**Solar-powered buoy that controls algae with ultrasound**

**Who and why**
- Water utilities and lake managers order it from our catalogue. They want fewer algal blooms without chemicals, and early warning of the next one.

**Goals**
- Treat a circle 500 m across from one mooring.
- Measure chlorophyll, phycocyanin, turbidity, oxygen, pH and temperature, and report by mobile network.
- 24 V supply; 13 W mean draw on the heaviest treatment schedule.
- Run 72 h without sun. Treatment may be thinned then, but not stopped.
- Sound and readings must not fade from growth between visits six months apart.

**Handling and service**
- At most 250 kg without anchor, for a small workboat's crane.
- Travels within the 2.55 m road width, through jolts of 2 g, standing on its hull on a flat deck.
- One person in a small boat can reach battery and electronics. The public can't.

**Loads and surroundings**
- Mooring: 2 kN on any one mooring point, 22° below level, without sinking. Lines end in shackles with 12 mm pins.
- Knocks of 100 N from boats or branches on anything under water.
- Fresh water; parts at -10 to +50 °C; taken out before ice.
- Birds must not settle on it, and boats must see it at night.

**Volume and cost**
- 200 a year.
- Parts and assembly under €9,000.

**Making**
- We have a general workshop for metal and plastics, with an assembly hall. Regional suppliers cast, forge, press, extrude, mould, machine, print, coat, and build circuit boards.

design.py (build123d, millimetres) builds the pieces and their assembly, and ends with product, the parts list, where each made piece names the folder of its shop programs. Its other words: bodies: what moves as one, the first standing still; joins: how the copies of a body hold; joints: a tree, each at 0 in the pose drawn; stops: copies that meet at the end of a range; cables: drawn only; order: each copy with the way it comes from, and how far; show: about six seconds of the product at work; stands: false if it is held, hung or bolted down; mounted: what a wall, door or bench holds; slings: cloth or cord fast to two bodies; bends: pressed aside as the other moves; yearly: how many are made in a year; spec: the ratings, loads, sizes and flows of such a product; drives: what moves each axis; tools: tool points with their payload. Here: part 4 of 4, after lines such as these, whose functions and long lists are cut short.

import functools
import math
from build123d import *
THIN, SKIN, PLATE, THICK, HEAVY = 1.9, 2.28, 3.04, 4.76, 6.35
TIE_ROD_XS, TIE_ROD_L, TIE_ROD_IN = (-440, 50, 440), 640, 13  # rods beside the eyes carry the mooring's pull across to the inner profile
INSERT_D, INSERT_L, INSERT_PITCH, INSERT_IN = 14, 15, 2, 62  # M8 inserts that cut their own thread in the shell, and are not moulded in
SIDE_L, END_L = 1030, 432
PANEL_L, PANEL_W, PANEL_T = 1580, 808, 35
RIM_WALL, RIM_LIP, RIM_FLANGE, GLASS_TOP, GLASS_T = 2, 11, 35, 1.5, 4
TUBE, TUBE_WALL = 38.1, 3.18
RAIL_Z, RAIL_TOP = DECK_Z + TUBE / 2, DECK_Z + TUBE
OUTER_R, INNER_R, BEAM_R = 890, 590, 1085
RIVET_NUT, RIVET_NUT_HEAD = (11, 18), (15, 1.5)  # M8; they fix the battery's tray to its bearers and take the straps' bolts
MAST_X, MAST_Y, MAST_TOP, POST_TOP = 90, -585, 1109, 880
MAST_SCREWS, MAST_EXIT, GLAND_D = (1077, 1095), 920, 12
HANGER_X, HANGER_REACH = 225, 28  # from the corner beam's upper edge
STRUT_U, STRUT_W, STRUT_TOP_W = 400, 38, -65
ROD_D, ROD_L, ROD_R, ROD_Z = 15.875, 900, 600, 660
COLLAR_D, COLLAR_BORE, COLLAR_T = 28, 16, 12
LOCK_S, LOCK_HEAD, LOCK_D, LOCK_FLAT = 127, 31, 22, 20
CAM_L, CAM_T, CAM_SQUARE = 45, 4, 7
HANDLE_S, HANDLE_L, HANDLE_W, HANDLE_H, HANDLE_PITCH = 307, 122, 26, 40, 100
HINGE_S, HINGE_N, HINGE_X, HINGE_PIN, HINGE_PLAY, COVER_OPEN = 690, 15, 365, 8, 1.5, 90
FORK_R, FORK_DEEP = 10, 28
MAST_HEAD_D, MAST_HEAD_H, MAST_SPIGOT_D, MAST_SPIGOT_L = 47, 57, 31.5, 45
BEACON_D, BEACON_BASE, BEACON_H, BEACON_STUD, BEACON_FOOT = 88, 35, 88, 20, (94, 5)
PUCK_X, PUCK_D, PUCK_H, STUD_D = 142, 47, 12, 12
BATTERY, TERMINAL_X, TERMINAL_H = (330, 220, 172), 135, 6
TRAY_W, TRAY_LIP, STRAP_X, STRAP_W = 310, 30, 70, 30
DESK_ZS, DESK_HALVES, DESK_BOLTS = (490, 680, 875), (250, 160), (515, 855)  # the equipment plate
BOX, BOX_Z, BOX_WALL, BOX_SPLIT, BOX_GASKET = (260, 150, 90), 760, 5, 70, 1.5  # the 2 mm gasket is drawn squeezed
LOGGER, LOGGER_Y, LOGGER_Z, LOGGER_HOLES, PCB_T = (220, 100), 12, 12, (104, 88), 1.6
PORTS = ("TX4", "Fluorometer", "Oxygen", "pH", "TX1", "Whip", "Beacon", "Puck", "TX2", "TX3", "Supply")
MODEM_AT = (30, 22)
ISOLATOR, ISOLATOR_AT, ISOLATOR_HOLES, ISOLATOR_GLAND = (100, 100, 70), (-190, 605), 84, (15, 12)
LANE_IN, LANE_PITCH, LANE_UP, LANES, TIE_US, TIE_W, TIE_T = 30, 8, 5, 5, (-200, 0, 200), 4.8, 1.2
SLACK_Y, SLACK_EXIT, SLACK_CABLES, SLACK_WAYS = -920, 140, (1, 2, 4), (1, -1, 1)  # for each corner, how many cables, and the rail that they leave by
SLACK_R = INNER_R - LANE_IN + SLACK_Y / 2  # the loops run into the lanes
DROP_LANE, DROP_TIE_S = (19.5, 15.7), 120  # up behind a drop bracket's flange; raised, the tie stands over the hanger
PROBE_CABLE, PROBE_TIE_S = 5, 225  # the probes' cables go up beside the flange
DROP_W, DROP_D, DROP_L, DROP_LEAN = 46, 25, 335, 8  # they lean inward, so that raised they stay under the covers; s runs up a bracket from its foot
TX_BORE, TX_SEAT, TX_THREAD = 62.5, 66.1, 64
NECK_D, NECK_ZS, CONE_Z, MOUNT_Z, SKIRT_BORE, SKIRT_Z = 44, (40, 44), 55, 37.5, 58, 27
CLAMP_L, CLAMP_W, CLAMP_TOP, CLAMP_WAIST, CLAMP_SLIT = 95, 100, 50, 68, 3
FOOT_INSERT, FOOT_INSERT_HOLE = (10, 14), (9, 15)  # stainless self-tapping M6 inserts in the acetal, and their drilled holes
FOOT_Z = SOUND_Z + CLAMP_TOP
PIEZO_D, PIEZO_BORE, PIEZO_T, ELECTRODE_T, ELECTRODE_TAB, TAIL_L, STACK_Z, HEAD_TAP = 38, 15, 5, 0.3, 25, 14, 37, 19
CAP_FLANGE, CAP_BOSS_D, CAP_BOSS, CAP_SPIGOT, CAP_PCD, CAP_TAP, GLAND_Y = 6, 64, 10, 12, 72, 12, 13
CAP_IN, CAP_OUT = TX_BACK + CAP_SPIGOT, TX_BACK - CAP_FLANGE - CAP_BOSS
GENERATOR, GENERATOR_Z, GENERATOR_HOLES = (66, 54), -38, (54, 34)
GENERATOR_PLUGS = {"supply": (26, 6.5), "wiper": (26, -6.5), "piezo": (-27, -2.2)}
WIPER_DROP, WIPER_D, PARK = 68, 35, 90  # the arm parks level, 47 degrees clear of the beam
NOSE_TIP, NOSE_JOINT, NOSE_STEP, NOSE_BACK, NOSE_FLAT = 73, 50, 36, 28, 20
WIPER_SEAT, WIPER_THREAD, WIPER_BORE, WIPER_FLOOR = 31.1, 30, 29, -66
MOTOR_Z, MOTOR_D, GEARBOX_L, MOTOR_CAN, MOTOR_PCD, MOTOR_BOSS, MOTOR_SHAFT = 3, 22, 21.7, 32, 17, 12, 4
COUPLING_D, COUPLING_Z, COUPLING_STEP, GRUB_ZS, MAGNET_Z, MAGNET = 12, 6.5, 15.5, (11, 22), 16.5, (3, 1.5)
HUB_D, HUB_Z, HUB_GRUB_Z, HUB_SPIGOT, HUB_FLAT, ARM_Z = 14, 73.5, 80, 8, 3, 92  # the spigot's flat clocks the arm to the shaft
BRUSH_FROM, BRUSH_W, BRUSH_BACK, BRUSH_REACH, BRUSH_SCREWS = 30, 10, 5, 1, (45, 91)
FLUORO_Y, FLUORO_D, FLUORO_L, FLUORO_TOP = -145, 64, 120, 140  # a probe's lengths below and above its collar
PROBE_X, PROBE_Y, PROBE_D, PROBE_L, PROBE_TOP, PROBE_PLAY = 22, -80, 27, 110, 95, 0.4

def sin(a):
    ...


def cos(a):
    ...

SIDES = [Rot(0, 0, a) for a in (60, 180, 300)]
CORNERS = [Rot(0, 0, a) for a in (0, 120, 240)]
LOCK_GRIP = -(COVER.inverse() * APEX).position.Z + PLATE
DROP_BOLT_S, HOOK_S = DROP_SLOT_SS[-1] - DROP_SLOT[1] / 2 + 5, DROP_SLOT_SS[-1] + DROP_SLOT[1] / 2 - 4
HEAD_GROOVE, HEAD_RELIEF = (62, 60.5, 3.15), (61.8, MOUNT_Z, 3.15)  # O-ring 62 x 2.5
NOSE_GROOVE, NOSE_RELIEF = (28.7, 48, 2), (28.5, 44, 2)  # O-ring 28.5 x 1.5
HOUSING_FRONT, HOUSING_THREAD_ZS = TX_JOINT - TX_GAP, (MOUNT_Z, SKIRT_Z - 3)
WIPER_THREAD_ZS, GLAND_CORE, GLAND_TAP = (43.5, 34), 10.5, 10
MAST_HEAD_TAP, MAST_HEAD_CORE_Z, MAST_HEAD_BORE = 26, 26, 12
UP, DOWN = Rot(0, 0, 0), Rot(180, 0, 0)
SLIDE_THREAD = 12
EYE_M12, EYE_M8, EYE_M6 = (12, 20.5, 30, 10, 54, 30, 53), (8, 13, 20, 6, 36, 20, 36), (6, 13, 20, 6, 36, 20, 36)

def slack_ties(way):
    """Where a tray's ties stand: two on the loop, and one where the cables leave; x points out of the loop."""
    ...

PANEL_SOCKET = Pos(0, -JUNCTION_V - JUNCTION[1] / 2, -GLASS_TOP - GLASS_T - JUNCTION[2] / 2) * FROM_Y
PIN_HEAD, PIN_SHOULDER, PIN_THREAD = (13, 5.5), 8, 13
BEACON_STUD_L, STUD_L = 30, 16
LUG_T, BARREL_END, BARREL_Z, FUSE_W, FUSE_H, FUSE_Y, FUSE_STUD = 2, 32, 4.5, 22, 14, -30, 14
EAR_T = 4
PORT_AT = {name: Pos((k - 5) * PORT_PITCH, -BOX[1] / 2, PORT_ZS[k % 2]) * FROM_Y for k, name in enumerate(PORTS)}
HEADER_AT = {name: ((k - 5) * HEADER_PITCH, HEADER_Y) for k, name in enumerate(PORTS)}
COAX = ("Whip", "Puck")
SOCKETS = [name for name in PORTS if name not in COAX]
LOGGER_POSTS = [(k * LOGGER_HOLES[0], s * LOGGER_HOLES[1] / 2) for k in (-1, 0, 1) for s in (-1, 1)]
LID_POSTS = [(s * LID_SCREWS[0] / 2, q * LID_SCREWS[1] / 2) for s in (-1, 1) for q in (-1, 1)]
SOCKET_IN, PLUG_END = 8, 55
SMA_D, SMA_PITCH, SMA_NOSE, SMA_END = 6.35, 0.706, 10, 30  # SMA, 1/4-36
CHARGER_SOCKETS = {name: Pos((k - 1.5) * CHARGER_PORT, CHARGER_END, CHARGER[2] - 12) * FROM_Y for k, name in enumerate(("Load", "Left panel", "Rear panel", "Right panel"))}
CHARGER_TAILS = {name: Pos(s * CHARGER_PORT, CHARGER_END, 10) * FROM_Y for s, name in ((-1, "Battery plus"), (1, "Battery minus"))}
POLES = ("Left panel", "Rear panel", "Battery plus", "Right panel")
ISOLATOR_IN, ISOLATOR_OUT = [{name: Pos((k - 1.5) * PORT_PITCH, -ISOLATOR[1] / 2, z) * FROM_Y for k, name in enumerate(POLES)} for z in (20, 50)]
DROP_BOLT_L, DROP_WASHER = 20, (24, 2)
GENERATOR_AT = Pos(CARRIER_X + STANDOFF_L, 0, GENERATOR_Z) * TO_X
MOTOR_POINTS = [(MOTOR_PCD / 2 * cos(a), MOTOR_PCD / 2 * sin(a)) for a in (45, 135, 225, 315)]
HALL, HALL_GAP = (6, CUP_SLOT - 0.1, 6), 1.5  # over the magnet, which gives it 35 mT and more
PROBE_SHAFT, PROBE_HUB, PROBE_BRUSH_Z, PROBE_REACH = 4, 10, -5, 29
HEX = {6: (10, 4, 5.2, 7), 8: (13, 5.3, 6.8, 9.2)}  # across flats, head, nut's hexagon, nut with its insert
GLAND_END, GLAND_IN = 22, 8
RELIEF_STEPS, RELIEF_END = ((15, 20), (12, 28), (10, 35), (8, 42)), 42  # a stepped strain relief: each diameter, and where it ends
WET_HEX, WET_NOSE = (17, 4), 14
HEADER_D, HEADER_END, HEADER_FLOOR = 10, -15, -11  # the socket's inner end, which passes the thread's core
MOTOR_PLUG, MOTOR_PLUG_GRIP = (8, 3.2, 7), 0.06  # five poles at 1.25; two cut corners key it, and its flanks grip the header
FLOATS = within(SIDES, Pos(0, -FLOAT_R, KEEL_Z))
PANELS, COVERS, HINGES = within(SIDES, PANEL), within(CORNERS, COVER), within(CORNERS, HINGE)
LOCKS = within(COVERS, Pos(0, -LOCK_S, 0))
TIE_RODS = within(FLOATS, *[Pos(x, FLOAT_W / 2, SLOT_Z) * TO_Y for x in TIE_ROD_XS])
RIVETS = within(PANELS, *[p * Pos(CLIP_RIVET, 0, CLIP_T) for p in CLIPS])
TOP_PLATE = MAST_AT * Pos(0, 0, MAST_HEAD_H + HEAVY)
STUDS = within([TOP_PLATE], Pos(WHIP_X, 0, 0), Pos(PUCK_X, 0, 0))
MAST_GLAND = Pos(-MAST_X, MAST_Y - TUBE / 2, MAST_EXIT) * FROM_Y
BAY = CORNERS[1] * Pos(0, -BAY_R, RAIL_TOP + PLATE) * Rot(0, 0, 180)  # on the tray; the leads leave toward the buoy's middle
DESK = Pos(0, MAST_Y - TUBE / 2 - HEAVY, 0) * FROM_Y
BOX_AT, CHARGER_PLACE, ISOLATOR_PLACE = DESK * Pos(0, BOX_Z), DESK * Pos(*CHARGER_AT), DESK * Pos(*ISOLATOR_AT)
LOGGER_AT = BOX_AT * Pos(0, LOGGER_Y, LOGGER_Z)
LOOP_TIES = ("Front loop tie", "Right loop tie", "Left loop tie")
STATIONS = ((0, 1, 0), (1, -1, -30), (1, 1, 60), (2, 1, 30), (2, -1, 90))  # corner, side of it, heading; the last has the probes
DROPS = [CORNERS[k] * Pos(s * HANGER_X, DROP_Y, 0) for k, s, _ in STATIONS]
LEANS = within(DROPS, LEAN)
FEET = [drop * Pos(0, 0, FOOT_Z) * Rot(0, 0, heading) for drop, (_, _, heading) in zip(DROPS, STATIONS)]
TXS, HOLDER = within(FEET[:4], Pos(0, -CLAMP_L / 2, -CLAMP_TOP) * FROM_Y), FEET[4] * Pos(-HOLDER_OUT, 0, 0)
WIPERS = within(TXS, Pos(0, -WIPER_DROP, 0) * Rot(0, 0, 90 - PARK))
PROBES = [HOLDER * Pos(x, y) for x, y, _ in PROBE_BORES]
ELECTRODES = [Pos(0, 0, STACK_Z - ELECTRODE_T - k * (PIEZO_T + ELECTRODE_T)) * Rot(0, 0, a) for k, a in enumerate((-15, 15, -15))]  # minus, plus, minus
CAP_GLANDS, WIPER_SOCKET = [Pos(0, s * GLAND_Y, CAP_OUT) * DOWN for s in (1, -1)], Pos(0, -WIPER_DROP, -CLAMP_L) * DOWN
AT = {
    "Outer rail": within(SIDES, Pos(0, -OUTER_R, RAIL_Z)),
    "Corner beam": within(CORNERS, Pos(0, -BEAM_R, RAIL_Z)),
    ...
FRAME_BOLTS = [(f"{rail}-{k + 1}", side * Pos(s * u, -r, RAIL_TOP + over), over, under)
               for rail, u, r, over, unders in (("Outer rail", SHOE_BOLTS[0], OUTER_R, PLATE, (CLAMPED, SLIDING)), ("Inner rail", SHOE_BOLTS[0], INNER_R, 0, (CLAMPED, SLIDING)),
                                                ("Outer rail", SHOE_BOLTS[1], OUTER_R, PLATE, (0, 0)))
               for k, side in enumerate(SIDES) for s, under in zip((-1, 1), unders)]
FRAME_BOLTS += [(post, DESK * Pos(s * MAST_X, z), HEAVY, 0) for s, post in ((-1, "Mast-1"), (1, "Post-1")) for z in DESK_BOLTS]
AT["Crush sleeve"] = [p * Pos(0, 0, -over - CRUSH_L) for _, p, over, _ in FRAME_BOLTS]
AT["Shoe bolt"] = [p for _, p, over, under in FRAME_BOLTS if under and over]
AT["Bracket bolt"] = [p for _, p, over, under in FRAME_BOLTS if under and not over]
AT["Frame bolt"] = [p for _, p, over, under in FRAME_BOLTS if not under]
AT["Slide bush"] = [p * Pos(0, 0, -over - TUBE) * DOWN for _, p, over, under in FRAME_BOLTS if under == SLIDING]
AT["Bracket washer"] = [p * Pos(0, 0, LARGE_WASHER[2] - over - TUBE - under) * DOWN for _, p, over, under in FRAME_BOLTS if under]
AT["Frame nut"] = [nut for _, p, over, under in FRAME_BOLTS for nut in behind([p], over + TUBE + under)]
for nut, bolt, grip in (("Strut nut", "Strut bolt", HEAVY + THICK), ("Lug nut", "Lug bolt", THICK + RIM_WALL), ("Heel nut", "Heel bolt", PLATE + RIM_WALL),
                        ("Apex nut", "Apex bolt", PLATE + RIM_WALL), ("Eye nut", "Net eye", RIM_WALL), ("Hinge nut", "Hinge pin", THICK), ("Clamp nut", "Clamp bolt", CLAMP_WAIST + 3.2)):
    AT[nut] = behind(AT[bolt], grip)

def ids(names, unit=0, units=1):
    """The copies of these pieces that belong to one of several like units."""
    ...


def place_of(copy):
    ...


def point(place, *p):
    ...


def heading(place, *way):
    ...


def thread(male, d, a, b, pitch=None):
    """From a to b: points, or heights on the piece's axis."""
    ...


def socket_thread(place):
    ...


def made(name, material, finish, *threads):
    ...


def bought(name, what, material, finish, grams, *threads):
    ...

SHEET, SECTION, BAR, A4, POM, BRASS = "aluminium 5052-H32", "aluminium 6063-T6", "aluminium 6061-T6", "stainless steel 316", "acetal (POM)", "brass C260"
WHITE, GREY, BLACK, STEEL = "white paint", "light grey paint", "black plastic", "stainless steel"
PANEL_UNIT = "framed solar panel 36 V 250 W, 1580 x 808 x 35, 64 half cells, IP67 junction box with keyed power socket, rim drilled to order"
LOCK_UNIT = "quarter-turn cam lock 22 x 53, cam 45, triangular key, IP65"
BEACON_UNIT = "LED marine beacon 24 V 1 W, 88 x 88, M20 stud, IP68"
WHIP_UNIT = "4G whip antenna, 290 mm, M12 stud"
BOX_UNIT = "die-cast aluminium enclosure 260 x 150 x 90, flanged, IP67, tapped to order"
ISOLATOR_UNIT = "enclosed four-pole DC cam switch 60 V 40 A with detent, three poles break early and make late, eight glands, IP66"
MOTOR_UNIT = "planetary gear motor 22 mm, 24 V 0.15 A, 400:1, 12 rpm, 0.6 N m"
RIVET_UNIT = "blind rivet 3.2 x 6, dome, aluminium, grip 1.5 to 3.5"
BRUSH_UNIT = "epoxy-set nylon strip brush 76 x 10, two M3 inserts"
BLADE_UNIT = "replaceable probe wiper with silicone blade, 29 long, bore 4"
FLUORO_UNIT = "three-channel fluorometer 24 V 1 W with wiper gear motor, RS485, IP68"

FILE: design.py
TUBES = "Outer rail, Corner beam, Inner rail, Rear bearer, Middle bearer, Front bearer, Post"
# Screws without a lock nut go into metal with thread locker, and the eyes too; threads in acetal take a cyanoacrylate locker for plastics
FASTENERS = {
    "ROD M8x640": "Tie rod", "ISO4017 M8x25": "Strut bolt", "ISO4017 M8x20": "Slot bolt, Lug bolt", "ISO4017 M8x16": "Heel bolt, Terminal bolt",
    "ISO4017 M6x80": "Clamp bolt", "ISO4017 M6x16": "Apex bolt", "ISO7380 M8x16": "Profile screw", "ISO7380 M6x12": "Handle screw, Mast screw",
    "ISO4762 M8x20": "Hook screw", "ISO4762 M6x18": "Foot screw", "ISO4762 M5x12": "Guard screw", "ISO4762 M5x10": "Equipment screw, Cam screw", "ISO4762 M4x20": "Lid screw",
    "ISO4762 M3x16": "Cap screw, Wiper cap screw", "ISO4762 M3x8": "Logger screw, Carrier screw, Brush screw", "ISO4762 M3x6": "Generator screw", "ISO4762 M2.5x6": "Motor screw",
    "ISO4026 M6x12": "Probe grub", "ISO4026 M6x8": "Collar screw", "ISO4026 M4x5": "Hub grub", "ISO4026 M3x4": "Motor grub, Shaft grub, Wiper grub",
    "ISO7040 M8": "Tie nut, Fuse nut, Strut nut, Lug nut, Heel nut", "ISO7040 M6": "Apex nut, Eye nut, Hinge nut, Clamp nut", "ISO4035 M12": "Antenna nut",
    "STANDOFF M3x6": "Standoff", "ISO2338 4x12": "Plate pin", "ISO2338 3x4": "Cup pin",
}

pieces = {}

for entry in (
    *[made(name, SECTION, GREY) for name in TUBES.split(", ")],
    *[made(name, SHEET, GREY) for name in ("Hanger", "Cable tray", "Hinge arm", "Strut bracket", "Float bracket", "Strut", "Apex bracket", "Battery tray", "Equipment plate")],
    *[made(name, SHEET, WHITE) for name in ("Left shoe", "Right shoe", "Cover", "Hinge ear")],
    *[made(name, SECTION, "aluminium") for name in ("Side profile", "End profile", "Strut lug")],
    *[made(name, A4, STEEL) for name in ("Slot bar", "Hanger bar", "Slide bush", "Large slot nut", "Small slot nut", "Battery strap", "Tail mass", "Coupling", "Wiper shaft", "Arm hub", "Brush arm")],
    *[made(name, A4, WHITE) for name in ("Drop bracket", "Drop foot")],
    *[made(name, POM, BLACK) for name in ("Clamp", "Rear cap", "Probe holder", "Stack sleeve")],
    *[made(name, BAR, "aluminium") for name in ("Cross rod", "Crush sleeve", "Bearing spacer", "Motor cup")],
    *[made(name, "FR4", "green") for name in ("Logger board", "Generator board")],
    *[made(name, "HDPE", "#cfd0cc plastic") for name in ("Float shell", "Fill plug")],
    made("Mast head", BAR, "#4a4d45 anodised aluminium", thread(False, BEACON_STUD, MAST_HEAD_H, MAST_HEAD_H - MAST_HEAD_TAP, 1.5)),
    made("Antenna plate", SHEET, "black paint"),
    made("Probe guard", A4, "matt black paint"),
    made("Board carrier", SHEET, "aluminium"),
    made("Electrode", BRASS, "brass"),
    made("Mast", SECTION, GREY, thread(False, GLAND_D, *[(MAST_EXIT - (RAIL_TOP + MAST_TOP) / 2, y - TUBE / 2, 0) for y in (0, TUBE_WALL)], 1.5)),
    made("Head", BAR, "black anodised aluminium", thread(True, TX_THREAD, SKIRT_Z, HEAD_RELIEF[1] - HEAD_RELIEF[2], 1.5)),
    made("Housing", POM, BLACK, thread(False, TX_THREAD, *HOUSING_THREAD_ZS, 1.5)),
    made("Wiper nose", POM, "dark grey plastic", thread(True, WIPER_THREAD, NOSE_STEP, NOSE_RELIEF[1] - 2, 1)),
    made("Wiper tube", POM, "dark grey plastic", thread(False, WIPER_THREAD, *WIPER_THREAD_ZS, 1)),
    made("Wiper cap", POM, "dark grey plastic"),
    *[{name: {"bought": size, "material": A4, "finish": STEEL}} for size, names in FASTENERS.items() for name in names.split(", ")],
    *[{name: {"bought": size, "material": "rubber EPDM", "finish": "black rubber"}} for name, size in (("Head seal", "ORING 62x2.5"), ("Cap seal", "ORING 58x2.5"), ("Nose seal", "ORING 28.5x1.5"),
                                                                                                        ("Wiper cap seal", "ORING 17.5x1.5"), ("Gland seal", "ORING 12.5x1.5"))],
    {"Mast gland": {"bought": "GLAND M12", "finish": "dark grey plastic"}},
    *[{name: {"bought": "BEARING 696", "material": "stainless steel 440C", "finish": STEEL}} for name in ("Bearing outer", "Bearing inner")],
    {"Stack bolt": {"bought": "ISO4762 M10x40", "material": "alloy steel 42CrMo4", "finish": "zinc steel"}},  # class 10.9, zinc flake, drawn up to 20 kN
    *[bought(name, f"hex flange bolt DIN6921 M8 x {length}, stainless A4", A4, STEEL, grams, thread(True, 8, 22 - length, -length)) for name, length, grams in (("Strap bolt", 25, 19), ("Frame bolt", 55, 31), ("Shoe bolt", 60, 33), ("Bracket bolt", 60, 33))],
    bought("Frame nut", "nylon-insert flange nut DIN6926 M8, stainless A4", A4, STEEL, 8, thread(False, 8, 0, HEX[8][2])),
    {"Magnet": {"bought": "MAGNET 3x1.5"}},
    bought("Float core", "two-part polyurethane resin, rises rigid and closed-cell to 35 kg/m3", "polyurethane resin, expanded", "#e0d5a8", 3750),
    bought("Float insert", "self-tapping threaded insert for soft plastics M8, 14 x 15, stainless A4", A4, STEEL, 10, thread(True, INSERT_D, -INSERT_L, 0, -INSERT_PITCH), thread(False, 8, 0, -INSERT_L)),
    bought("Slide screw", "low-head shoulder screw 10 x 3.2, M8, head 20, stainless A4", A4, STEEL, 15, thread(True, 8, -SLIDE_THREAD, 0)),
    bought("Mooring eye", "eye bolt DIN580 M12, 340 kg, stainless A4", A4, STEEL, 163, thread(True, 12, -EYE_M12[1], 0)),
    bought("Towing eye", "eye bolt DIN580 M8, 140 kg, stainless A4", A4, STEEL, 50, thread(True, 8, -EYE_M8[1], 0)),
    *[bought(name, "eye bolt M6, 75 kg, stainless A4", A4, STEEL, 45, thread(True, 6, -EYE_M6[1], 0)) for name in ("Net eye", "Stay eye")],
    bought("Stay cord", "braided polyester cord 3 mm, 2 kN, with a stainless snap hook 4 x 44", "polyester cord", "black", 16),
    bought("Rod collar", "set collar DIN705 A 16, stainless", A4, STEEL, 37, thread(False, 6, (0, COLLAR_BORE / 2, COLLAR_T / 2), (0, COLLAR_D / 2, COLLAR_T / 2))),
    bought("Panel rim", PANEL_UNIT, SECTION, "#e4e8ec anodised aluminium", 2600),
    bought("Panel laminate", PANEL_UNIT, "glass laminate", "white", 12200),
    bought("Panel cells", PANEL_UNIT, "silicon", "#434b59", 500),
    bought("Panel busbars", PANEL_UNIT, "copper", "tin", 100),
    bought("Panel back", PANEL_UNIT, "PET", BLACK, 600, socket_thread(PANEL_SOCKET)),
    bought("Bird coil", "bird deterrent wire coil 110 x 1.5, stainless", A4, STEEL, 110),
    bought("Coil clip", "bird coil mounting clip, stainless", A4, STEEL, 1),
    bought("Clip rivet", RIVET_UNIT, "aluminium AlMg3.5", "aluminium", 0.16),
    bought("Rivet mandrel", RIVET_UNIT, A4, STEEL, 0.18),
    bought("Bird net", "bird net of knotted polyethylene cord, 75 mesh, with ties", "polyethylene cord", "black", 50),
    bought("Hinge pin", "shoulder screw 8 x 8, M6, stainless", A4, STEEL, 11, thread(True, 6, -PIN_THREAD, 0)),
    bought("Cover pad", "self-adhesive EPDM foam pad 30 x 8 x 3", "foam", "black rubber", 0.1),
    bought("Handle", "bridge handle 122, holes 100, M6 inserts", "PA6-GF30", BLACK, 60, *[thread(False, 6, (0, s * HANDLE_PITCH / 2, 0), (0, s * HANDLE_PITCH / 2, 12)) for s in (-1, 1)]),
    bought("Lock barrel", LOCK_UNIT, "PA6-GF30", BLACK, 20, thread(True, LOCK_D, 0, -LOCK_GRIP + 0.2, 1.5)),
    bought("Lock plug", LOCK_UNIT, "zinc", "black paint", 70, thread(False, 5, -LOCK_GRIP - CAM_T, 8 - LOCK_GRIP)),
    bought("Lock nut", "panel nut M22 x 1.5, stainless", A4, STEEL, 10, thread(False, LOCK_D, 0, 5, 1.5)),
    bought("Lock cam", "cam 45 for a quarter-turn lock, stainless", A4, STEEL, 30),
    bought("Beacon base", BEACON_UNIT, "PC", "#c0122e plastic", 200, thread(True, BEACON_STUD, 0, -BEACON_STUD_L, 1.5)),
    bought("Beacon foot", BEACON_UNIT, "PC", BLACK, 5),
    bought("Beacon lens", BEACON_UNIT, "PC", "clear", 65),
    bought("Beacon lamp", BEACON_UNIT, "PC", "white plastic", 45),
    bought("Whip base", WHIP_UNIT, "brass C360", "nickel", 55, thread(True, STUD_D, 0, -STUD_L)),
    bought("Whip", WHIP_UNIT, "ASA", BLACK, 50),
    bought("Puck", "active GNSS puck antenna 47 mm, M12 stud, IP67", "ASA", "dark grey plastic", 45, thread(True, STUD_D, 0, -STUD_L)),
    bought("Battery", "LiFePO4 battery 24 V 40 Ah with protection board and thermistor, IP67, M8 terminals", "ABS", BLACK, 15000,
           *[thread(False, 8, (s * TERMINAL_X, 0, BATTERY[2] + TERMINAL_H), (s * TERMINAL_X, 0, BATTERY[2] + TERMINAL_H - 16)) for s in (-1, 1)]),
    bought("Battery pad", "self-adhesive EPDM foam pad 30 x 30 x 6", "foam", "black rubber", 1),
    bought("Main fuse", "battery terminal fuse 30 A 58 V in its holder, insulated M8 stud", "ceramic and copper", "red plastic", 45, thread(True, 8, (0, FUSE_Y, FUSE_H), (0, FUSE_Y, FUSE_H + FUSE_STUD))),
    bought("Terminal cap", "push-on battery terminal boot for an M8 post with its lug", "rubber EPDM", "black rubber", 12),
    bought("Fuse boot", "push-on battery terminal boot for an M8 post with its fuse holder and lug", "rubber EPDM", "red rubber", 24),
    bought("Strap sleeve", "adhesive-lined heat-shrink sleeve 39/13, 1 kV", "polyolefin", BLACK, 36),
    bought("Cable lug", "ring terminal M8 for 6 mm2, tinned", "copper", "tin", 8),
    bought("Enclosure base", BOX_UNIT, "aluminium A380", GREY, 1300, *[thread(False, 3, (x, LOGGER_Y + y, LOGGER_Z), (x, LOGGER_Y + y, EAR_T)) for x, y in LOGGER_POSTS],
           *[thread(False, 4, (*p, BOX_SPLIT), (*p, BOX_SPLIT - 12)) for p in LID_POSTS],
           *[thread(False, 8 if name in COAX else 16, tuple(p.position), tuple(point(p, 0, 0, -BOX_WALL)), 1 if name in COAX else 1.5) for name, p in PORT_AT.items()]),
    bought("Enclosure gasket", "lid gasket for the 260 x 150 enclosure", "silicone", "black rubber", 10),
    bought("Enclosure lid", "die-cast aluminium lid for the 260 x 150 enclosure", "aluminium A380", GREY, 500),
    bought("Socket", "M12 panel socket, A-coded, 5 poles 4 A, M16 x 1.5, with leads and keyed board plug, IP68", "brass C360", "nickel", 20, thread(True, 16, 0, -SOCKET_IN, 1.5), thread(True, 12, 4, 14, 1)),
    bought("Plug", "M12 cable plug, A-coded, 5 poles 4 A, IP68", "TPU", BLACK, 15, thread(False, 12, 5, 14, 1)),
    *[bought(name, "M12 power plug, L-coded, 63 V 16 A, IP68", "TPU", BLACK, 20, thread(False, 12, 5, 14, 1)) for name in ("Panel plug", "Power plug")],
    bought("Antenna socket", "SMA bulkhead socket, M8 x 1, sealed, with 1.13 mm U.FL pigtail, IP67", "brass C360", "nickel", 6, thread(True, 8, 0, -SOCKET_IN, 1), thread(True, SMA_D, 3, SMA_NOSE, SMA_PITCH)),
    bought("Antenna plug", "SMA plug with sealed boot, for 3.5 mm coax, IP67", "brass C360", "nickel", 4, thread(False, SMA_D, 4, SMA_NOSE, SMA_PITCH)),
    bought("Charge controller", "potted MPPT solar charge controller 24 V 20 A, three inputs and a 5 A load output on keyed sockets, IP68", SECTION, "#2a5d9f anodised aluminium", 900,
           *[socket_thread(place) for place in CHARGER_SOCKETS.values()]),
    bought("Isolator body", ISOLATOR_UNIT, "PBT-GF30", BLACK, 480),
    bought("Isolator knob", ISOLATOR_UNIT, "PBT-GF30", "red plastic", 20),
    *[bought(name, "cable tie 4.8 x 300, UV-stable nylon", "PA66", BLACK, 1.5) for name in ("Cable tie", "Drop tie", "Probe tie")],
    *[bought(name, "releasable cable tie 4.8 x 150, UV-stable nylon", "PA66", BLACK, 1) for name in LOOP_TIES],
    *[bought(name, "large washer ISO7093 M8, stainless A4", A4, STEEL, 6) for name in ("Tie washer", "Bracket washer")],
    bought("Tie spring", "stack of 20 disc springs DIN2093 20 x 8.2 x 1 in series, free length 31, stainless", "stainless spring steel 301", STEEL, 41),
    bought("Drop bolt", "hex screw M8 x 20 with captive washer 24 and locking patch, stainless A4", A4, STEEL, 19, thread(True, 8, DROP_WASHER[1] - DROP_BOLT_L, 0)),
    bought("Rivet nut", "blind rivet nut M8, flat head, grip 5.5 to 8, stainless A4", A4, STEEL, 7, thread(False, 8, -RIVET_NUT[1], -PLATE - TUBE_WALL - 2)),
    bought("Clamp washer", "large washer ISO7093 M6, stainless A4", A4, STEEL, 2.8),
    bought("Piezo ring", "piezoceramic ring PZT-8, 38 x 15 x 5, 10 W", "ceramic", "#c9c08a", 36),
    bought("Rim ring", "flat gasket 80 x 66 x 3, closed-cell EPDM foam", "foam", "black rubber", 0.7),
    bought("Desiccant", "desiccant bag, 20 g of molecular sieve, self-adhesive", "zeolite in spunbond", "white", 21),
    bought("Shaft seal", "rotary shaft seal 6 x 16 x 7, type A, nbr, stainless spring", "rubber NBR", "black rubber", 2.7),
    bought("Foot insert", "self-tapping threaded insert M6, 10 x 14, stainless A4", A4, STEEL, 5, thread(True, FOOT_INSERT[0], -FOOT_INSERT[1], 0, -1.5), thread(False, 6, 0, -FOOT_INSERT[1])),
    bought("Cap gland", "submersible cable gland M12 x 1.5 with stepped strain relief, cable 4 to 6.5, IP68 to 10 bar", "PA66", "dark grey plastic", 9, thread(True, GLAND_D, -GLAND_IN, 0, 1.5)),
    bought("Wiper socket", "submersible panel socket, keyed, 5 poles 4 A, M12 x 1.5, potted, with a keyed 1.25 mm header inside, IP68 to 10 bar", A4, STEEL, 16, thread(True, GLAND_D, -GLAND_IN, 0, 1.5), thread(True, 12, WET_HEX[1], WET_NOSE, 1)),
    bought("Motor plug", "keyed crimp plug, 5 poles at 1.25 mm, 1 A, friction lock", "PA66", "white plastic", 0.2),
    bought("Wiper plug", "submersible moulded cable plug, keyed, 5 poles 4 A, IP68 to 10 bar", "TPU", "dark grey plastic", 12, thread(False, 12, WET_HEX[1] + 1, WET_NOSE, 1)),
    bought("Gear motor", MOTOR_UNIT, "steel and zinc", "zinc steel", 85, *[thread(False, 2.5, (*p, 0), (*p, -4)) for p in MOTOR_POINTS]),
    bought("Motor shaft", MOTOR_UNIT, "steel C45", "steel", 2),
    bought("Hall switch", "Hall switch 5 V, 10 mT, open collector, potted, with leads", "epoxy", BLACK, 0.3),
    bought("Brush back", BRUSH_UNIT, "PVC", BLACK, 5, *[thread(False, 3, (x, 0, 0), (x, 0, -BRUSH_BACK)) for x in BRUSH_SCREWS]),
    bought("Bristles", BRUSH_UNIT, "nylon bristles", "black", 2),
    bought("Fluorometer", FLUORO_UNIT, POM, BLACK, 1100),
    bought("Probe shaft", FLUORO_UNIT, A4, STEEL, 2),
    bought("Probe wiper", BLADE_UNIT, POM, "#d9822b plastic", 2, thread(False, 3, (-PROBE_HUB / 2, 0, PROBE_BRUSH_Z), (-1.5, 0, PROBE_BRUSH_Z))),
    bought("Probe blade", BLADE_UNIT, "silicone", "black rubber", 0.1),
    bought("Oxygen probe", "optical dissolved oxygen probe 24 V 0.2 W, RS485, IP68", A4, STEEL, 450),
    bought("pH probe", "pH, redox and temperature probe 24 V 0.1 W, RS485, IP68", "PVC", "grey plastic", 300),
):
    pieces.update(entry)
for name in ("Clip rivet", "Rivet nut"):
    pieces[name]["set"] = True
for name in ("Bristles", "Bird coil", "Bird net", "Cable tie", *LOOP_TIES, "Drop tie", "Probe tie", "Stay cord", "Strap sleeve"):
    pieces[name]["flexible"] = True

ROTOR = "Motor shaft, Coupling, Motor grub, Shaft grub, Magnet, Wiper shaft, Bearing inner, Arm hub, Hub grub, Brush arm, Brush back, Bristles, Brush screw"
bodies = {"frame": ids("Outer rail"),
          **{f"brush {k + 1}": ids(ROTOR, k, 4) for k in range(4)},
          "probe wiper": ids("Probe shaft, Probe wiper, Probe blade, Wiper grub"),
          **{f"cover {k + 1}": ids("Cover, Cover pad, Hinge ear, Hinge pin, Hinge nut, Handle, Handle screw, Stay eye, Lock barrel, Lock nut", k, 3) for k in range(3)},
          **{f"lock {k + 1}": ids("Lock plug, Lock cam, Cam screw", k, 3) for k in range(3)},
          "isolator knob": ids("Isolator knob")}


def hinge(name, on, moves, place, axis=(0, 0, 1), **more):
    return {"name": name, "type": "hinge", "on": on, "moves": moves, "at": point(place, 0, 0, 0), "axis": heading(place, *axis), **more}


# The brushes turn anticlockwise as seen from the front, which draws the nose's thread tight
joints = [*[hinge(f"wiper {k + 1}", "frame", f"brush {k + 1}", WIPERS[k] * Pos(0, 0, NOSE_JOINT)) for k in range(4)],
          hinge("probe wipe", "frame", "probe wiper", AT["Probe wiper"][0]),
          *[hinge(f"open {k + 1}", "frame", f"cover {k + 1}", HINGES[k], (1, 0, 0), range=[0, COVER_OPEN], after={f"unlock {k + 1}": 90}, holds_by="hand") for k in range(3)],
          *[hinge(f"unlock {k + 1}", f"cover {k + 1}", f"lock {k + 1}", LOCKS[k], range=[0, 90], holds_by=[f"Lock barrel-{k + 1}", f"Lock plug-{k + 1}"]) for k in range(3)],
          hinge("isolate", "frame", "isolator knob", AT["Isolator knob"][0], range=[0, 90], holds_by=["Isolator body-1", "Isolator knob-1"])]


def pairs(name, other, how, units=1):
    """Joins each copy of name to the copy of other in its unit."""
    return [[a, b, how] for k in range(units) for a in ids(name, k, units) for b in ids(other, k, units)]


# Side k lies between corners k and k + 1. All metal welds are TIG; the fill plugs are spin-welded.
joins = [*[[f"{rail}-{k + 1}", f"Corner beam-{(k + q) % 3 + 1}", "weld"] for rail in ("Outer rail", "Inner rail") for k in range(3) for q in (0, 1)],
         *[[bearer, f"Inner rail-{k}", "weld"] for bearer, rails in zip(ids("Rear bearer, Middle bearer, Front bearer"), ((1, 2), (1, 2), (1, 3))) for k in rails],
         *[[f"Hanger-{n + 1}", f"Corner beam-{k + 1}", "weld"] for n, (k, _, _) in enumerate(STATIONS)],
         *pairs("Post, Mast", "Front bearer", "weld"), *pairs("Hinge arm", "Corner beam", "weld", 3), *pairs("Strut bracket", "Outer rail, Inner rail", "weld", 3),
         *[[f"Cable tray-{(k + q) % 3 + 1}", f"Inner rail-{k + 1}", "weld"] for k in range(3) for q in (0, 1)], *pairs("Cover pad", "Cover", "glue", 3),
         *pairs("Hinge ear", "Cover", "weld", 3), *pairs("Drop foot", "Drop bracket", "weld", 5), *pairs("Brush arm", "Arm hub", "weld", 4),
         *pairs("Fill plug", "Float shell", "weld", 3),
         *pairs("Coil clip", "Bird coil", "clamp", 3), *pairs("Bird net", "Net eye", "tie"), *[[tie, f"Inner rail-{2 * k + 1}", "tie"] for k in (0, 1) for tie in ids("Cable tie", k, 2)],
         *[[tie, tray, "tie"] for name, tray in zip(LOOP_TIES, ids("Cable tray")) for tie in ids(name)],
         *[[a, b, "tie"] for a, b in zip(ids("Drop tie, Probe tie"), ids("Drop bracket"))], *pairs("Stay cord", "Apex bracket, Stay eye", "tie", 3), *pairs("Rivet mandrel", "Clip rivet", "crimp", len(RIVETS)),
         ["Terminal cap-1", "Terminal bolt-1", "press"], ["Fuse boot-1", "Fuse nut-1", "press"],
         *pairs("Motor plug", "Wiper socket", "press", 4), *pairs("Desiccant", "Board carrier", "glue", 4),
         *pairs("Battery pad, Battery strap", "Strap sleeve", "glue", 2), *pairs("Beacon foot, Beacon lens, Beacon lamp", "Beacon base", "glue"),
         *pairs("Standoff", "Board carrier", "press", 4), *pairs("Shaft seal, Bearing outer", "Wiper nose", "press", 4),
         *pairs("Panel rim, Panel cells, Panel back", "Panel laminate", "glue", 3), *pairs("Panel busbars", "Panel cells", "solder", 3), *pairs("Bristles", "Brush back", "glue", 4),
         *pairs("Magnet", "Coupling", "glue", 4), *pairs("Hall switch", "Motor cup", "glue", 4), *pairs("Housing, Wiper tube", "Clamp", "clamp", 4)]


def put(names, way=(0, 0, 1), travel=80, frame=None):
    """Steps that bring each copy from this way, given in its own coordinates or in a frame's."""
    steps = {}
    for copy in names:
        steps.setdefault(tuple(round(v, 4) + 0.0 for v in heading(frame or place_of(copy), *way)), []).append(copy)
    return [{"put": together, "from": list(way), "travel": travel} for way, together in steps.items()]


def in_turn(names, way=(0, 0, 1), travel=80, frame=None):
    return [step for copy in names for step in put([copy], way, travel, frame)]


def moves(frame, *path):
    return [[v * Vector(*leg).length for v in heading(frame, *leg)] for leg in path]


def group(name, steps, frame, *path):
    return [{"group": name, "steps": steps}, {"put": [f"@{name}"], "path": moves(frame, *path)}]


def first(names):
    return [{"put": names}]


BACK = (0, 0, -1)


def float_steps(k):
    def mine(names):
        return ids(names, k, 3)
    side, inner = mine("Side profile")
    large, small = ids("Large slot nut"), ids("Small slot nut")
    nuts = sorted(small[3 * k:3 * k + 3] + (large[:3], large[3:], small[len(TIE_RODS):])[k], key=lambda nut: (FLOATS[k].inverse() * place_of(nut)).position.X)
    steps = first(mine("Float shell")) + put(mine("Float insert")) + [{"put": mine("Float core"), "in_place": "poured"}] + put(mine("Fill plug"))
    steps += group(f"eye rail {k + 1}", first([side]) + in_turn(nuts, (1, 0, 0), SIDE_L + 50), FLOATS[k], (0, -120, 0)) + put([inner], (0, -1, 0), 120)
    for n, end in enumerate(mine("End profile")):
        outer_bar, inner_bar = mine("Slot bar")[2 * n:2 * n + 2]
        bars = first([end]) + put([outer_bar], (0, -1, 0), 150, FLOATS[k]) + put([inner_bar], (0, 1, 0), 150, FLOATS[k])
        steps += group(f"end rail {2 * k + n + 1}", bars, place_of(end), (0, -120, 0))
    steps += put(mine("Profile screw, Slide screw")) + put(mine("Tie rod"), travel=TIE_ROD_L + 20) + put(mine("Tie washer")[::2])
    steps += put(mine("Tie spring")) + put(mine("Tie washer")[1::2]) + put(mine("Tie nut"))
    steps += put((ids("Mooring eye")[:3], ids("Mooring eye")[3:], ids("Towing eye"))[k])
    return group(f"float {k + 1}", steps, FLOATS[k], (0, 0, -250))


def rim_nuts(names, frame, rise, reach=40):
    """These nuts come into the panel's hollow rim from the panel's middle."""
    def inward(copy):
        p = (frame.inverse() * place_of(copy)).position
        return (-math.copysign(reach, p.X), 0, 0) if abs(p.X) > PANEL_L / 2 - RIM_FLANGE else (0, math.copysign(reach, -PANEL_W / 2 - p.Y), 0)
    return [{"put": [copy], "path": moves(frame, (0, 0, rise), inward(copy), (0, 0, -45))} for copy in names]


def through_corner(steps):
    """The same steps for parts that come in through an open corner, above its cable tray, and rise behind the apex."""
    def way_in(step, copy):
        corner = min(CORNERS, key=lambda frame: (frame.inverse() * place_of(copy)).position.Y)
        last = step.get("path") or [[v * step["travel"] for v in step["from"]]]
        return [*last, *moves(corner, (0, 0, -150), (0, -450, 0))]
    return [{"put": [copy], "path": way_in(step, copy)} for step in steps for copy in step["put"]]


def panel_steps(k):
    def mine(names):
        return ids(names, k, 3)
    steps = first(mine("Panel rim, Panel laminate, Panel cells, Panel busbars, Panel back")) + put(mine("Strut lug")) + put(mine("Panel plug"), travel=30)
    steps += put(mine("Lug bolt, Net eye")) + rim_nuts(mine("Lug nut"), PANELS[k], 14) + rim_nuts(mine("Eye nut"), PANELS[k], 12)
    steps = group(f"panel {k + 1}", steps, PANELS[k], (0, 34, 0), (0, 0, 600))
    steps += put(mine("Heel bolt"), travel=30) + rim_nuts(mine("Heel nut"), PANELS[k], 12, 200)
    return steps + put(mine("Strut bolt"), travel=40) + put(mine("Strut nut"), travel=20)


def transmitter_steps(k):
    """The bolted and wired stack is brushed with silicone conformal coating, and the housing is closed in dry air."""
    def mine(names):
        return ids(names, k, 4)
    (ring_1, ring_2), (front, middle, rear), outer, inner = mine("Piezo ring"), mine("Electrode"), mine("Bearing outer"), mine("Bearing inner")
    *gland_seals, socket_seal = mine("Gland seal")
    carrier = first(mine("Board carrier")) + put(mine("Standoff"), BACK, 20)
    cap = first(mine("Rear cap")) + put(mine("Cap seal") + gland_seals) + put(mine("Cap gland")) + group(f"carrier {k + 1}", carrier, TXS[k], (0, 0, 40))
    cap += put(mine("Carrier screw")) + put(mine("Generator board")) + put(mine("Generator screw")) + put(mine("Desiccant"), (-1, 0, 0), 20)
    sounder = first(mine("Head")) + in_turn([*mine("Rim ring, Head seal"), front, ring_1, middle, ring_2, rear, *mine("Stack sleeve, Tail mass")], BACK) + put(mine("Stack bolt"))
    sounder += put(mine("Housing"), BACK, 100) + group(f"cap {k + 1}", cap, TXS[k], (0, 0, -120)) + put(mine("Cap screw"))
    drive = first(mine("Motor cup")) + [{"put": mine("Gear motor, Motor shaft"), "from": heading(WIPERS[k], *BACK), "travel": 30}] + put(mine("Motor screw"))
    coupling = first(mine("Coupling")) + put(mine("Magnet")) + put(mine("Wiper shaft")) + put(mine("Shaft grub"))
    drive += group(f"coupling {k + 1}", coupling, WIPERS[k], (0, 0, 50)) + put(mine("Motor grub")) + put(mine("Hall switch"), (-1, 0, 0), 20)
    wiper = first(mine("Wiper nose")) + put(mine("Nose seal"), BACK) + put([outer[1], inner[1]], BACK) + put(mine("Bearing spacer"), BACK) + put([outer[0], inner[0]], BACK)
    wiper += group(f"drive {k + 1}", drive, WIPERS[k], (0, 0, -80)) + put(mine("Cup pin"), travel=20) + in_turn(mine("Shaft seal")) + put(mine("Wiper tube"), BACK, 130)
    tail = first(mine("Wiper cap")) + put(mine("Wiper cap seal") + [socket_seal]) + put(mine("Wiper socket")) + put(mine("Motor plug"), BACK, 20)
    wiper += group(f"wiper tail {k + 1}", tail, WIPERS[k], (0, 0, -40)) + put(mine("Wiper cap screw"))
    steps = first(mine("Clamp")) + put(ids("Foot insert", k, 5)) + group(f"sounder {k + 1}", sounder, TXS[k], (0, 0, 150)) + group(f"wiper unit {k + 1}", wiper, TXS[k], (0, 0, 150))
    steps += put(mine("Clamp washer")) + put(mine("Clamp bolt"), travel=100) + put(mine("Clamp nut")) + put(mine("Wiper plug"))
    steps += group(f"arm {k + 1}", first(mine("Arm hub")) + put(mine("Brush arm")), TXS[k], (0, 0, 40)) + put(mine("Hub grub"))
    return steps + put(mine("Brush back, Bristles"), (0, -1, 0)) + put(mine("Brush screw"))


def probe_steps():
    steps = first(ids("Probe holder")) + put(ids("Foot insert", 4, 5)) + put(ids("Fluorometer, Probe shaft"), travel=250) + put(ids("Probe wiper, Probe blade"), BACK, 20) + put(ids("Wiper grub")) + put(ids("Oxygen probe, pH probe"), travel=200)
    return steps + put(ids("Probe grub")) + put(ids("Probe guard"), (1, 0, 0)) + put(ids("Guard screw"))


def drop_steps(k):
    def mine(names):
        return ids(names, k, 5)
    steps = first(mine("Drop bracket")) + put(mine("Drop foot"), BACK) + group(f"head {k + 1}", transmitter_steps(k) if k < 4 else probe_steps(), DROPS[k], (0, 0, -200))
    sideways = [{"put": [screw], "path": [(0, 0, 30), tuple(2 * (place_of(screw).position - (FEET[k] * Pos(0, 0, THICK)).position))]} for screw in mine("Foot screw")]
    steps += sideways if k < 4 else put(mine("Foot screw"))
    return group(f"drop {k + 1}", steps, LEANS[k], (0, 0, 18), (0, -450, 0)) + put(mine("Drop bolt"))


def cover_steps(k):
    """The cover's pins drop into the forks while it is held ajar; then it is swung shut."""
    def mine(names):
        return ids(names, k, 3)
    steps = first(mine("Cover")) + put(mine("Hinge ear"), BACK) + put(mine("Hinge pin"), travel=20) + put(mine("Hinge nut"), travel=15) + put(mine("Cover pad"), BACK, 20)
    steps += put(mine("Handle")) + put(mine("Handle screw, Stay eye")) + put(mine("Lock barrel, Lock plug")) + put(mine("Lock nut"))
    steps = group(f"door {k + 1}", steps, COVERS[k], (0, FORK_DEEP + 12, 0), (0, 0, 200))
    steps[-1]["turn"] = {"at": point(HINGES[k], 0, 0, 0), "axis": heading(HINGES[k], 1, 0, 0), "angle": 5}
    return steps + put(mine("Lock cam"), BACK, 20) + put(mine("Cam screw"), travel=20)


def frame_bolts(tubes, *between):
    here = [(bolt, nut) for bolt, nut, (name, *_) in zip(ids("Shoe bolt, Bracket bolt, Frame bolt"), ids("Frame nut"), FRAME_BOLTS) if name.startswith(tubes)]
    return put([bolt for bolt, _ in here]) + [step for name in between for step in put(ids(name), travel=30)] + put([nut for _, nut in here], travel=30)


def strap_steps(k):
    sleeved_strap = first(ids("Battery strap", k, 2)) + [{"put": ids("Strap sleeve", k, 2), "in_place": "threaded"}]
    return group(f"strap {k + 1}", sleeved_strap + put(ids("Battery pad", k, 2), BACK, 20), UP, (0, 0, 250))


control_box = (first(ids("Enclosure base")) + put(ids("Logger board")) + put(ids("Logger screw")) + in_turn(ids("Socket, Antenna socket"))
               + put(ids("Enclosure gasket")) + put(ids("Enclosure lid")) + put(ids("Lid screw")))
equipment = first(ids("Equipment plate")) + group("control box", control_box, DESK, (0, 0, 80)) + put(ids("Charge controller")) + put(ids("Isolator body, Isolator knob")) + put(ids("Equipment screw"))
order = [*first(["Corner beam-1"]), *in_turn(["Outer rail-1", "Corner beam-2", "Outer rail-2", "Corner beam-3", "Outer rail-3"]), *put(ids("Inner rail")),
         *put(ids("Rear bearer, Middle bearer, Front bearer")), *put(ids("Hanger"), (0, -1, 0)), *put(ids("Cable tray")), *put(ids("Post, Mast"), (1, 0, 0)), *put(ids("Hinge arm"), (0, -1, 0)), *put(ids("Strut bracket")),
         *put(ids("Hanger bar"), (1, 0, 0), 120), *put(ids("Hook screw")), *put(ids("Crush sleeve"), travel=60),
         *[step for k in range(3) for step in float_steps(k)], *put(ids("Float bracket"), BACK, 120), *put(ids("Slot bolt"), travel=30),
         *put(ids("Left shoe, Right shoe"), frame=UP), *frame_bolts(("Outer rail", "Inner rail"), "Slide bush", "Bracket washer"),
         *put(ids("Strut"), travel=150, frame=UP), *put(ids("Cross rod"), travel=ROD_L + 20), *put(ids("Rod collar"), travel=60), *put(ids("Collar screw")),
         *put(ids("Battery tray")), *put(ids("Rivet nut"), travel=30), *put(ids("Battery"), travel=250), *strap_steps(0), *strap_steps(1), *put(ids("Strap bolt")),
         *put(ids("Main fuse")), *put(ids("Cable lug")), *put(ids("Terminal bolt, Fuse nut")), *put(ids("Terminal cap, Fuse boot")),
         *group("equipment", equipment, DESK, (0, 0, 200)), *frame_bolts(("Mast", "Post")), *put(ids("Plug, Antenna plug, Power plug"), travel=30), *put(ids("Mast gland")),
         *[step for k in range(5) for step in drop_steps(k)], {"put": ids(", ".join(["Cable tie, Drop tie, Probe tie", *LOOP_TIES])), "in_place": "tied"}, *[step for k in range(3) for step in panel_steps(k)],
         *through_corner(put(ids("Apex bracket"), BACK, 100) + put(ids("Apex bolt"), travel=25) + [step for k in range(3) for step in rim_nuts(ids("Apex nut", k, 3), PANELS[k], 12)]),
         *put(ids("Bird coil"), travel=150, frame=UP), *put(ids("Coil clip"), travel=30), *put(ids("Clip rivet, Rivet mandrel"), travel=30),
         *put(ids("Mast head")), *put(ids("Mast screw")), *put(ids("Plate pin")), *put(ids("Antenna plate")), *put(ids("Beacon base, Beacon foot, Beacon lens, Beacon lamp")), *put(ids("Whip base, Whip")), *put(ids("Puck")), *put(ids("Antenna nut")),
         *[step for k in range(3) for step in cover_steps(k)], {"put": ids("Stay cord, Bird net"), "in_place": "tied"}]


def via(frame, p, way):
    return ["frame", point(frame, *p), heading(frame, *way)]


def cable(d, *through, finish="black rubber"):
    return {"d": d, "finish": finish, "through": list(through)}


def lane(side, n, *us):
    """Along the inner rail of that side, on top of the bearers."""
    return [via(SIDES[side], (u, LANE_IN - INNER_R + LANE_PITCH * n, RAIL_TOP + LANE_UP), (us[-1] - us[0], 0, 0)) for u in us]


def into_plug(name, way):
    """Up from the frame into that plug of the control box."""
    plug = BOX_AT * PORT_AT[name]
    x, y, _ = plug.position
    return [via(UP, (x - 60 * way[0], y - 35 - 25 * way[1], DESK_ZS[0] + 10), (*way, 0.2)), via(plug, (0, 0, PLUG_END + 40), BACK), via(plug, (0, 0, PLUG_END), BACK)]

def home(name, station, n, x):
    """Over the corner beam at x, round the loop on the tray, under its ties, and along an inner rail to the control box."""
    corner, side, _ = STATIONS[station]
    frame, way, r, top = CORNERS[corner], SLACK_WAYS[corner], SLACK_R - LANE_PITCH * n, RAIL_TOP + LANE_UP
    turn = range(30 if side == way else -90, 331, 60)
    points = [via(frame, (x, -BEAM_R - 10, top + 2), (0, 1, 0)),
              *[via(frame, (way * r * cos(a), SLACK_Y + r * sin(a), top + LANE_PITCH * (a < 90)), (-way * sin(a), cos(a), 0)) for a in turn],
              via(frame * slack_ties(way)[-1], (-LANE_PITCH * n, way * TIE_W, top), (0, way, 0))]
    if corner == 0:
        return [*points, via(UP, (110, -770, DESK_ZS[0]), (-1, 0.5, 0.3)), *into_plug(name, (0, 1))[1:]]
    return [*points, *lane(2 * (corner - 1), n, -way * 560, way * 420), *into_plug(name, (way, 0))]


def into_port(port, end, way, z):
    """Level at height z and heading this way, then up into a port of the isolator or the charge controller."""
    x, y, _ = port.position
    return [via(UP, (x - 30 * way[0], y - 30 * way[1], z), (*way, 0)), via(port, (0, 0, end + 6), BACK), via(port, (0, 0, end), BACK)]


def out_of(*port):
    return [[body, p, [-v for v in way]] for body, p, way in into_port(*port)[::-1]]


def into_isolator(name, way):
    return into_port(ISOLATOR_PLACE * ISOLATOR_IN[name], ISOLATOR_GLAND[1], way, DESK_ZS[0] - 14 - LANE_PITCH * (POLES.index(name) % 2))


def across(n, *xs):
    """Below and in front of the equipment plate."""
    return [via(UP, (x, DESK.position.Y - 80 - LANE_PITCH * n, RAIL_TOP + LANE_UP), (xs[-1] - xs[0], 0, 0)) for x in xs]


def to_charger(name):
    n, plugged = POLES.index(name), name in CHARGER_SOCKETS
    port = CHARGER_PLACE * (CHARGER_SOCKETS if plugged else CHARGER_TAILS)[name]
    return [*out_of(ISOLATOR_PLACE * ISOLATOR_OUT[name], ISOLATOR_GLAND[1], (-1, 0), RAIL_TOP + 10 + LANE_PITCH * n), *across(5 - n, -60, 60),
            *into_port(port, PLUG_END if plugged else 6, (1, 0), RAIL_TOP - LANE_PITCH * n)]


def from_panel(k, s):
    socket = PANELS[k] * PANEL_SOCKET
    return [via(socket, (0, 0, PLUG_END), (0, 0, 1)), via(socket, (s * 60, -5, PLUG_END + 45), (s, 0, 0)), via(socket, (s * 250, -15, PLUG_END + 45), (s, 0, 0)),
            via(SIDES[k], (s * (STRUT_U - 20), 40 - ROD_R, ROD_Z), (0, 0.1, -1))]


def on_board(tx, name, way, dy=0, high=8):
    x, y = GENERATOR_PLUGS[name]
    return via(tx * GENERATOR_AT, (x, y + dy, PCB_T + high), way)


def spare_lead(wiper, pin, angle):
    """From the motor's plug into two loose turns, which end a quarter turn short of this angle. Pulled out, they reach 60 past the tube's end."""
    plug = MOTOR_PLUG[2] - HEADER_FLOOR - CLAMP_L
    return [via(wiper, (pin, 0, plug), (0, 0, 1)),
            *[via(wiper * Rot(0, 0, angle + 90 * k), (7, 0, plug + 4 + 1.8 * k), (0, 1, 0.16)) for k in range(8)]]


def from_probe(n, probe, top):
    """Over to the probes' drop bracket, and up beside its flange."""
    beside = (DROP_W + PROBE_CABLE) / 2, DROP_D / 2 - (n + 0.5) * PROBE_CABLE
    start, knee = (probe * Pos(0, 0, top)).position, (LEANS[4] * Pos(*beside, PROBE_TIE_S - 10)).position
    return [via(probe, (0, 0, top), (0, 0, 1)), via(UP, tuple((start + knee) / 2), tuple(knee - start - Vector(0, 0, 0.8 * (knee.Z - start.Z)))),
            *[via(LEANS[4], (*beside, s), (0, 0, 1)) for s in (PROBE_TIE_S - 10, DROP_BOLT_S + 15)]]


def transmitter_cables(k):
    tx, wiper, lean, (_, side, turn) = TXS[k], WIPERS[k], LEANS[k], STATIONS[k]
    out, motor_end, forward, beside = CAP_OUT - RELIEF_END, MOTOR_Z - GEARBOX_L - MOTOR_CAN - 4, (0, 0, 1), DROP_W / 2 + 4
    tabs = [tx * p * Pos(ELECTRODE_TAB - 2, 0, 0) for p in ELECTRODES]
    return [cable(6, via(tx, (0, GLAND_Y, CAP_IN + 4), BACK), via(tx, (0, GLAND_Y, out), BACK), via(tx, (0, 50, out - 30), (0, 1, 0)),
                  via(DROPS[k], (10 - 60 * sin(turn), 30 + 60 * cos(turn), FOOT_Z + 45), (0.2 + sin(turn), -cos(turn), 0.2)),
                  *[via(lean, (*DROP_LANE, s), forward) for s in (DROP_TIE_S - 12, DROP_BOLT_S - 60)], via(lean, (beside, DROP_LANE[1], DROP_BOLT_S - 20), forward), via(lean, (beside, 4, DROP_BOLT_S + 22), forward),
                  *home(f"TX{k + 1}", k, int(k == 2), side * HANGER_X + beside)),
            cable(5, via(tx, (0, -GLAND_Y, CAP_IN + 4), BACK), via(tx, (0, -GLAND_Y, out), BACK), via(tx, (0, -(GLAND_Y + WIPER_DROP) / 2, out - 28), (0, -1, 0)),
                  via(tx, (0, -WIPER_DROP, out), forward), via(tx * WIPER_SOCKET, (0, 0, RELIEF_END), BACK)),
            *[cable(1.5, via(tx, (0, s * GLAND_Y, CAP_IN + 4), forward), on_board(tx, name, (-1, 0, -0.3), 3 * s)) for s, name in ((1, "supply"), (-1, "wiper"))],
            *[cable(0.9, *spare_lead(wiper, 2.5 * s, 90 * s), via(wiper, (0, 7 * s, motor_end), forward), finish=colour) for s, colour in ((1, "red"), (-1, "black"))],
            cable(1.2, *spare_lead(wiper, 0, 180), via(wiper, (-12.7, 0, motor_end + 6), forward), via(wiper, (-12.3, 0, MAGNET_Z - HALL[2] / 2), forward), finish="grey"),
            cable(1.2, via(tabs[0], (0, 0, 0), BACK), via(tabs[2], (0, 0, ELECTRODE_T), BACK), finish="black"),
            # The piezo leads are 180 long and fold beside the board: they are plugged in while cap and board are still outside the housing
            *[cable(1.2, via(tab, (0, 0, 0), BACK), via(tx, (25, 6 * s, CAP_IN + 14), BACK), via(tx, (19, 6 * s, CAP_IN + 8), (-1, 0, 0)), via(tx, (13, 6 * s, CAP_IN + 14), forward),
                    via(tx, (13, 4 * s, GENERATOR_Z + 21), forward), on_board(tx, "piezo", BACK, 4 * s, 16), finish=colour) for tab, s, colour in zip(tabs[1:], (1, -1), ("red", "black"))]]


def down_the_front(name, end):
    """Past the control box's lid and up into it from below."""
    port = BOX_AT * PORT_AT[name]
    x, y, _ = port.position
    front = DESK.position.Y - BOX[2] - 12
    return [via(UP, (x, front, BOX_Z + BOX[1] / 2), BACK), via(UP, (x, front, BOX_Z - BOX[1] / 2 - end - 10), BACK), via(port, (0, (y - front) / 2, end + 10 + (y - front) / 2), (0, -1, 0)),
            via(port, (0, 0, end + 10), BACK), via(port, (0, 0, end), BACK)]


def from_battery(lug, n):
    """Down behind the battery, and along the right inner rail to the front."""
    x = (BAY.inverse() * lug).position.X
    return [via(lug, (0, -BARREL_END, BARREL_Z), (0, -1, 0)), via(lug, (0, -BATTERY[1] / 2 - 5, BARREL_Z), (0, -1, 0)), via(BAY, (x + 40, -TRAY_W / 2 - 50 - 15 * n, 70), (1, -0.5, -1)), *lane(0, n, 100, -420)]


# Rails: three panels, 36 V 7 A each, on plugged 2.5 mm2 twin leads, each through a pole of the isolator to its own input of the charge controller.
#   Battery 24 V 40 Ah, 20 A charge: plus through the 30 A terminal fuse and the isolator's third pole to the controller, minus straight to it, 6 mm2.
#   Load 24 V, 4 A at most: controller to the logger board, which makes 5 V 1 A for itself and the modem.
# Logger outputs, each fused and switched: transmitters 1 to 4 (24 V 0.5 A and RS485), three probes (24 V 0.1 A at most and RS485), beacon (24 V 0.05 A).
# Power: the logger switches on one transmitter at a time, 12 W while it sounds. The heaviest program sounds without a pause, and with logger and
#   modem (0.6 W), the probes (1.3 W for one minute in ten) and the flashing beacon (0.1 W) takes 13 W. Without sun the logger goes over to sounding
#   three quarters of the time, 10 W in all: 72 h then take 720 Wh, three quarters of the battery.
# In each transmitter the generator board drives the piezo stack at 24 kHz and 150 V (bridge, series tank, transformer; it follows the resonance by the power taken)
#   and, through the plugged five-core link cable, the wiper motor (bridge limited to 0.24 A, which is 1 N m); the Hall switch (5 V) returns in that cable.
#   Inside the wiper, motor and Hall switch share the motor's plug.
# The probe wiper is driven inside the fluorometer. There is no stop button: the isolator parts first the panels and then the battery from the
#   controller, and so cuts every drive.
cables = [
    *[lead for k in range(4) for lead in transmitter_cables(k)],
    *[cable(PROBE_CABLE, *from_probe(n, probe, top), *home(name, 4, 3 - n, DROP_W / 2 + 20 - HANGER_X - LANE_PITCH * n))
      for n, (name, probe, top) in enumerate(zip(PORTS[1:4], PROBES, (FLUORO_TOP, PROBE_TOP, PROBE_TOP)))],
    cable(7, *from_panel(0, -1), via(UP, (272, MAST_Y - 35, RAIL_TOP + 45), (-0.2, -1, -0.8)), *across(1, 200, -40), *into_isolator("Right panel", (-1, 0))),
    cable(7, *from_panel(1, 1), via(SIDES[2], (-560, 62 - INNER_R, RAIL_TOP + 60), (1, 0, -0.5)), *lane(2, 4, -300, 300), *into_isolator("Rear panel", (0, -1))),
    cable(7, *from_panel(2, 1), *into_isolator("Left panel", (1, 0))),
    *[cable(7, *to_charger(name)) for name in POLES if name in CHARGER_SOCKETS],
    cable(6, *from_battery(AT["Cable lug"][0], 2), *into_port(CHARGER_PLACE * CHARGER_TAILS["Battery minus"], 6, (-0.7, 0.7), RAIL_TOP + 12)),
    cable(6, *from_battery(AT["Cable lug"][1], 3), *across(0, 180, -40), *into_isolator("Battery plus", (-1, 0)), finish="red"),
    cable(6, *to_charger("Battery plus"), finish="red"),
    cable(6, *out_of(CHARGER_PLACE * CHARGER_SOCKETS["Load"], PLUG_END, (1, 0), RAIL_TOP + 6), *[via(BOX_AT * PORT_AT["Supply"], (0, 0, z), BACK) for z in (190, PLUG_END)]),
    cable(4, via(TOP_PLATE, (0, 0, -BEACON_STUD_L), BACK), via(MAST_GLAND, (0, 25, -TUBE / 2 - 8), (0, -1, 0)), via(MAST_GLAND, (0, 0, -GLAND_IN), (0, 0, 1)), via(MAST_GLAND, (0, 0, GLAND_END), (0, 0, 1)), *down_the_front("Beacon", PLUG_END)),
    *[cable(3.5, via(stud, (0, 0, -STUD_L), BACK), via(stud, (-15, -50, -130), (0, -0.3, -1)), *down_the_front(name, SMA_END)) for name, stud in zip(COAX, STUDS)],
    *[cable(1.13, via(BOX_AT * PORT_AT[name], (0, 0, -SOCKET_IN), BACK), via(LOGGER_AT, (MODEM_AT[0] + dx, MODEM_AT[1] - 12, PCB_T + 7), (0, 1, -0.2)), finish="grey") for name, dx in zip(COAX, (-8, 8))],
    *[cable(2.5, via(BOX_AT * PORT_AT[name], (0, 0, -SOCKET_IN), BACK), via(LOGGER_AT, (*HEADER_AT[name], PCB_T + 9), (0, 1, -0.6)), finish="grey") for name in SOCKETS],
]

product = {
    "name": "Solar ultrasonic algae control buoy",
    "yearly": 200,
    "pieces": pieces,
    "bodies": bodies,
    "joins": joins,
    "joints": joints,
    "stops": [{"joint": f"open {k}", "at": 0, "between": [f"Cover-{k}", f"Panel rim-{k}"]} for k in (1, 2, 3)],
    "slings": [[f"Stay cord-{k}", "frame", f"cover {k}"] for k in (1, 2, 3)],
    "bends": [*[[f"Bristles-{k}", f"Head-{k}"] for k in (1, 2, 3, 4)], ["Probe blade-1", "Fluorometer-1"]],
    "drives": [*[{"joint": f"wiper {k}", "by": [f"Gear motor-{k}", f"Motor shaft-{k}"], "rated": 0.6, "peak": 1, "speed": 72} for k in (1, 2, 3, 4)],
               {"joint": "probe wipe", "by": ["Fluorometer-1", "Probe shaft-1"], "rated": 0.15, "peak": 0.3, "speed": 60}],
    "tools": [{"on": f"Brush back-{k + 1}", "at": point(WIPERS[k], WIPER_DROP, 0, ARM_Z - BRUSH_BACK), "payload_kg": 0.5} for k in range(4)],
    "cables": cables,
    "order": order,
    "show": [{"move": {**{f"wiper {k}": 360 for k in (1, 2, 3, 4)}, "probe wipe": 300}, "seconds": 5, "steady": True},
             {"move": {"unlock 1": 90}, "seconds": 0.4}, {"move": {"open 1": COVER_OPEN}, "seconds": 1.2}],
    "stands": False,
    "mounted": ids("Float shell"),  # nothing is bolted down: the water carries the floats
    "spec": {"grams": 200000, "size": [2540, 2188, None], "volts": 24, "watts": 13, "run_hours": 72,
             "loads": [{"on": "Mooring eye-2", "newtons": 2000, "way": heading(SIDES[0], 0, -1, -0.4)},
                       {"on": "Mooring eye-1", "newtons": 2000, "way": heading(SIDES[0], 0, -1, -0.4)}]},
}
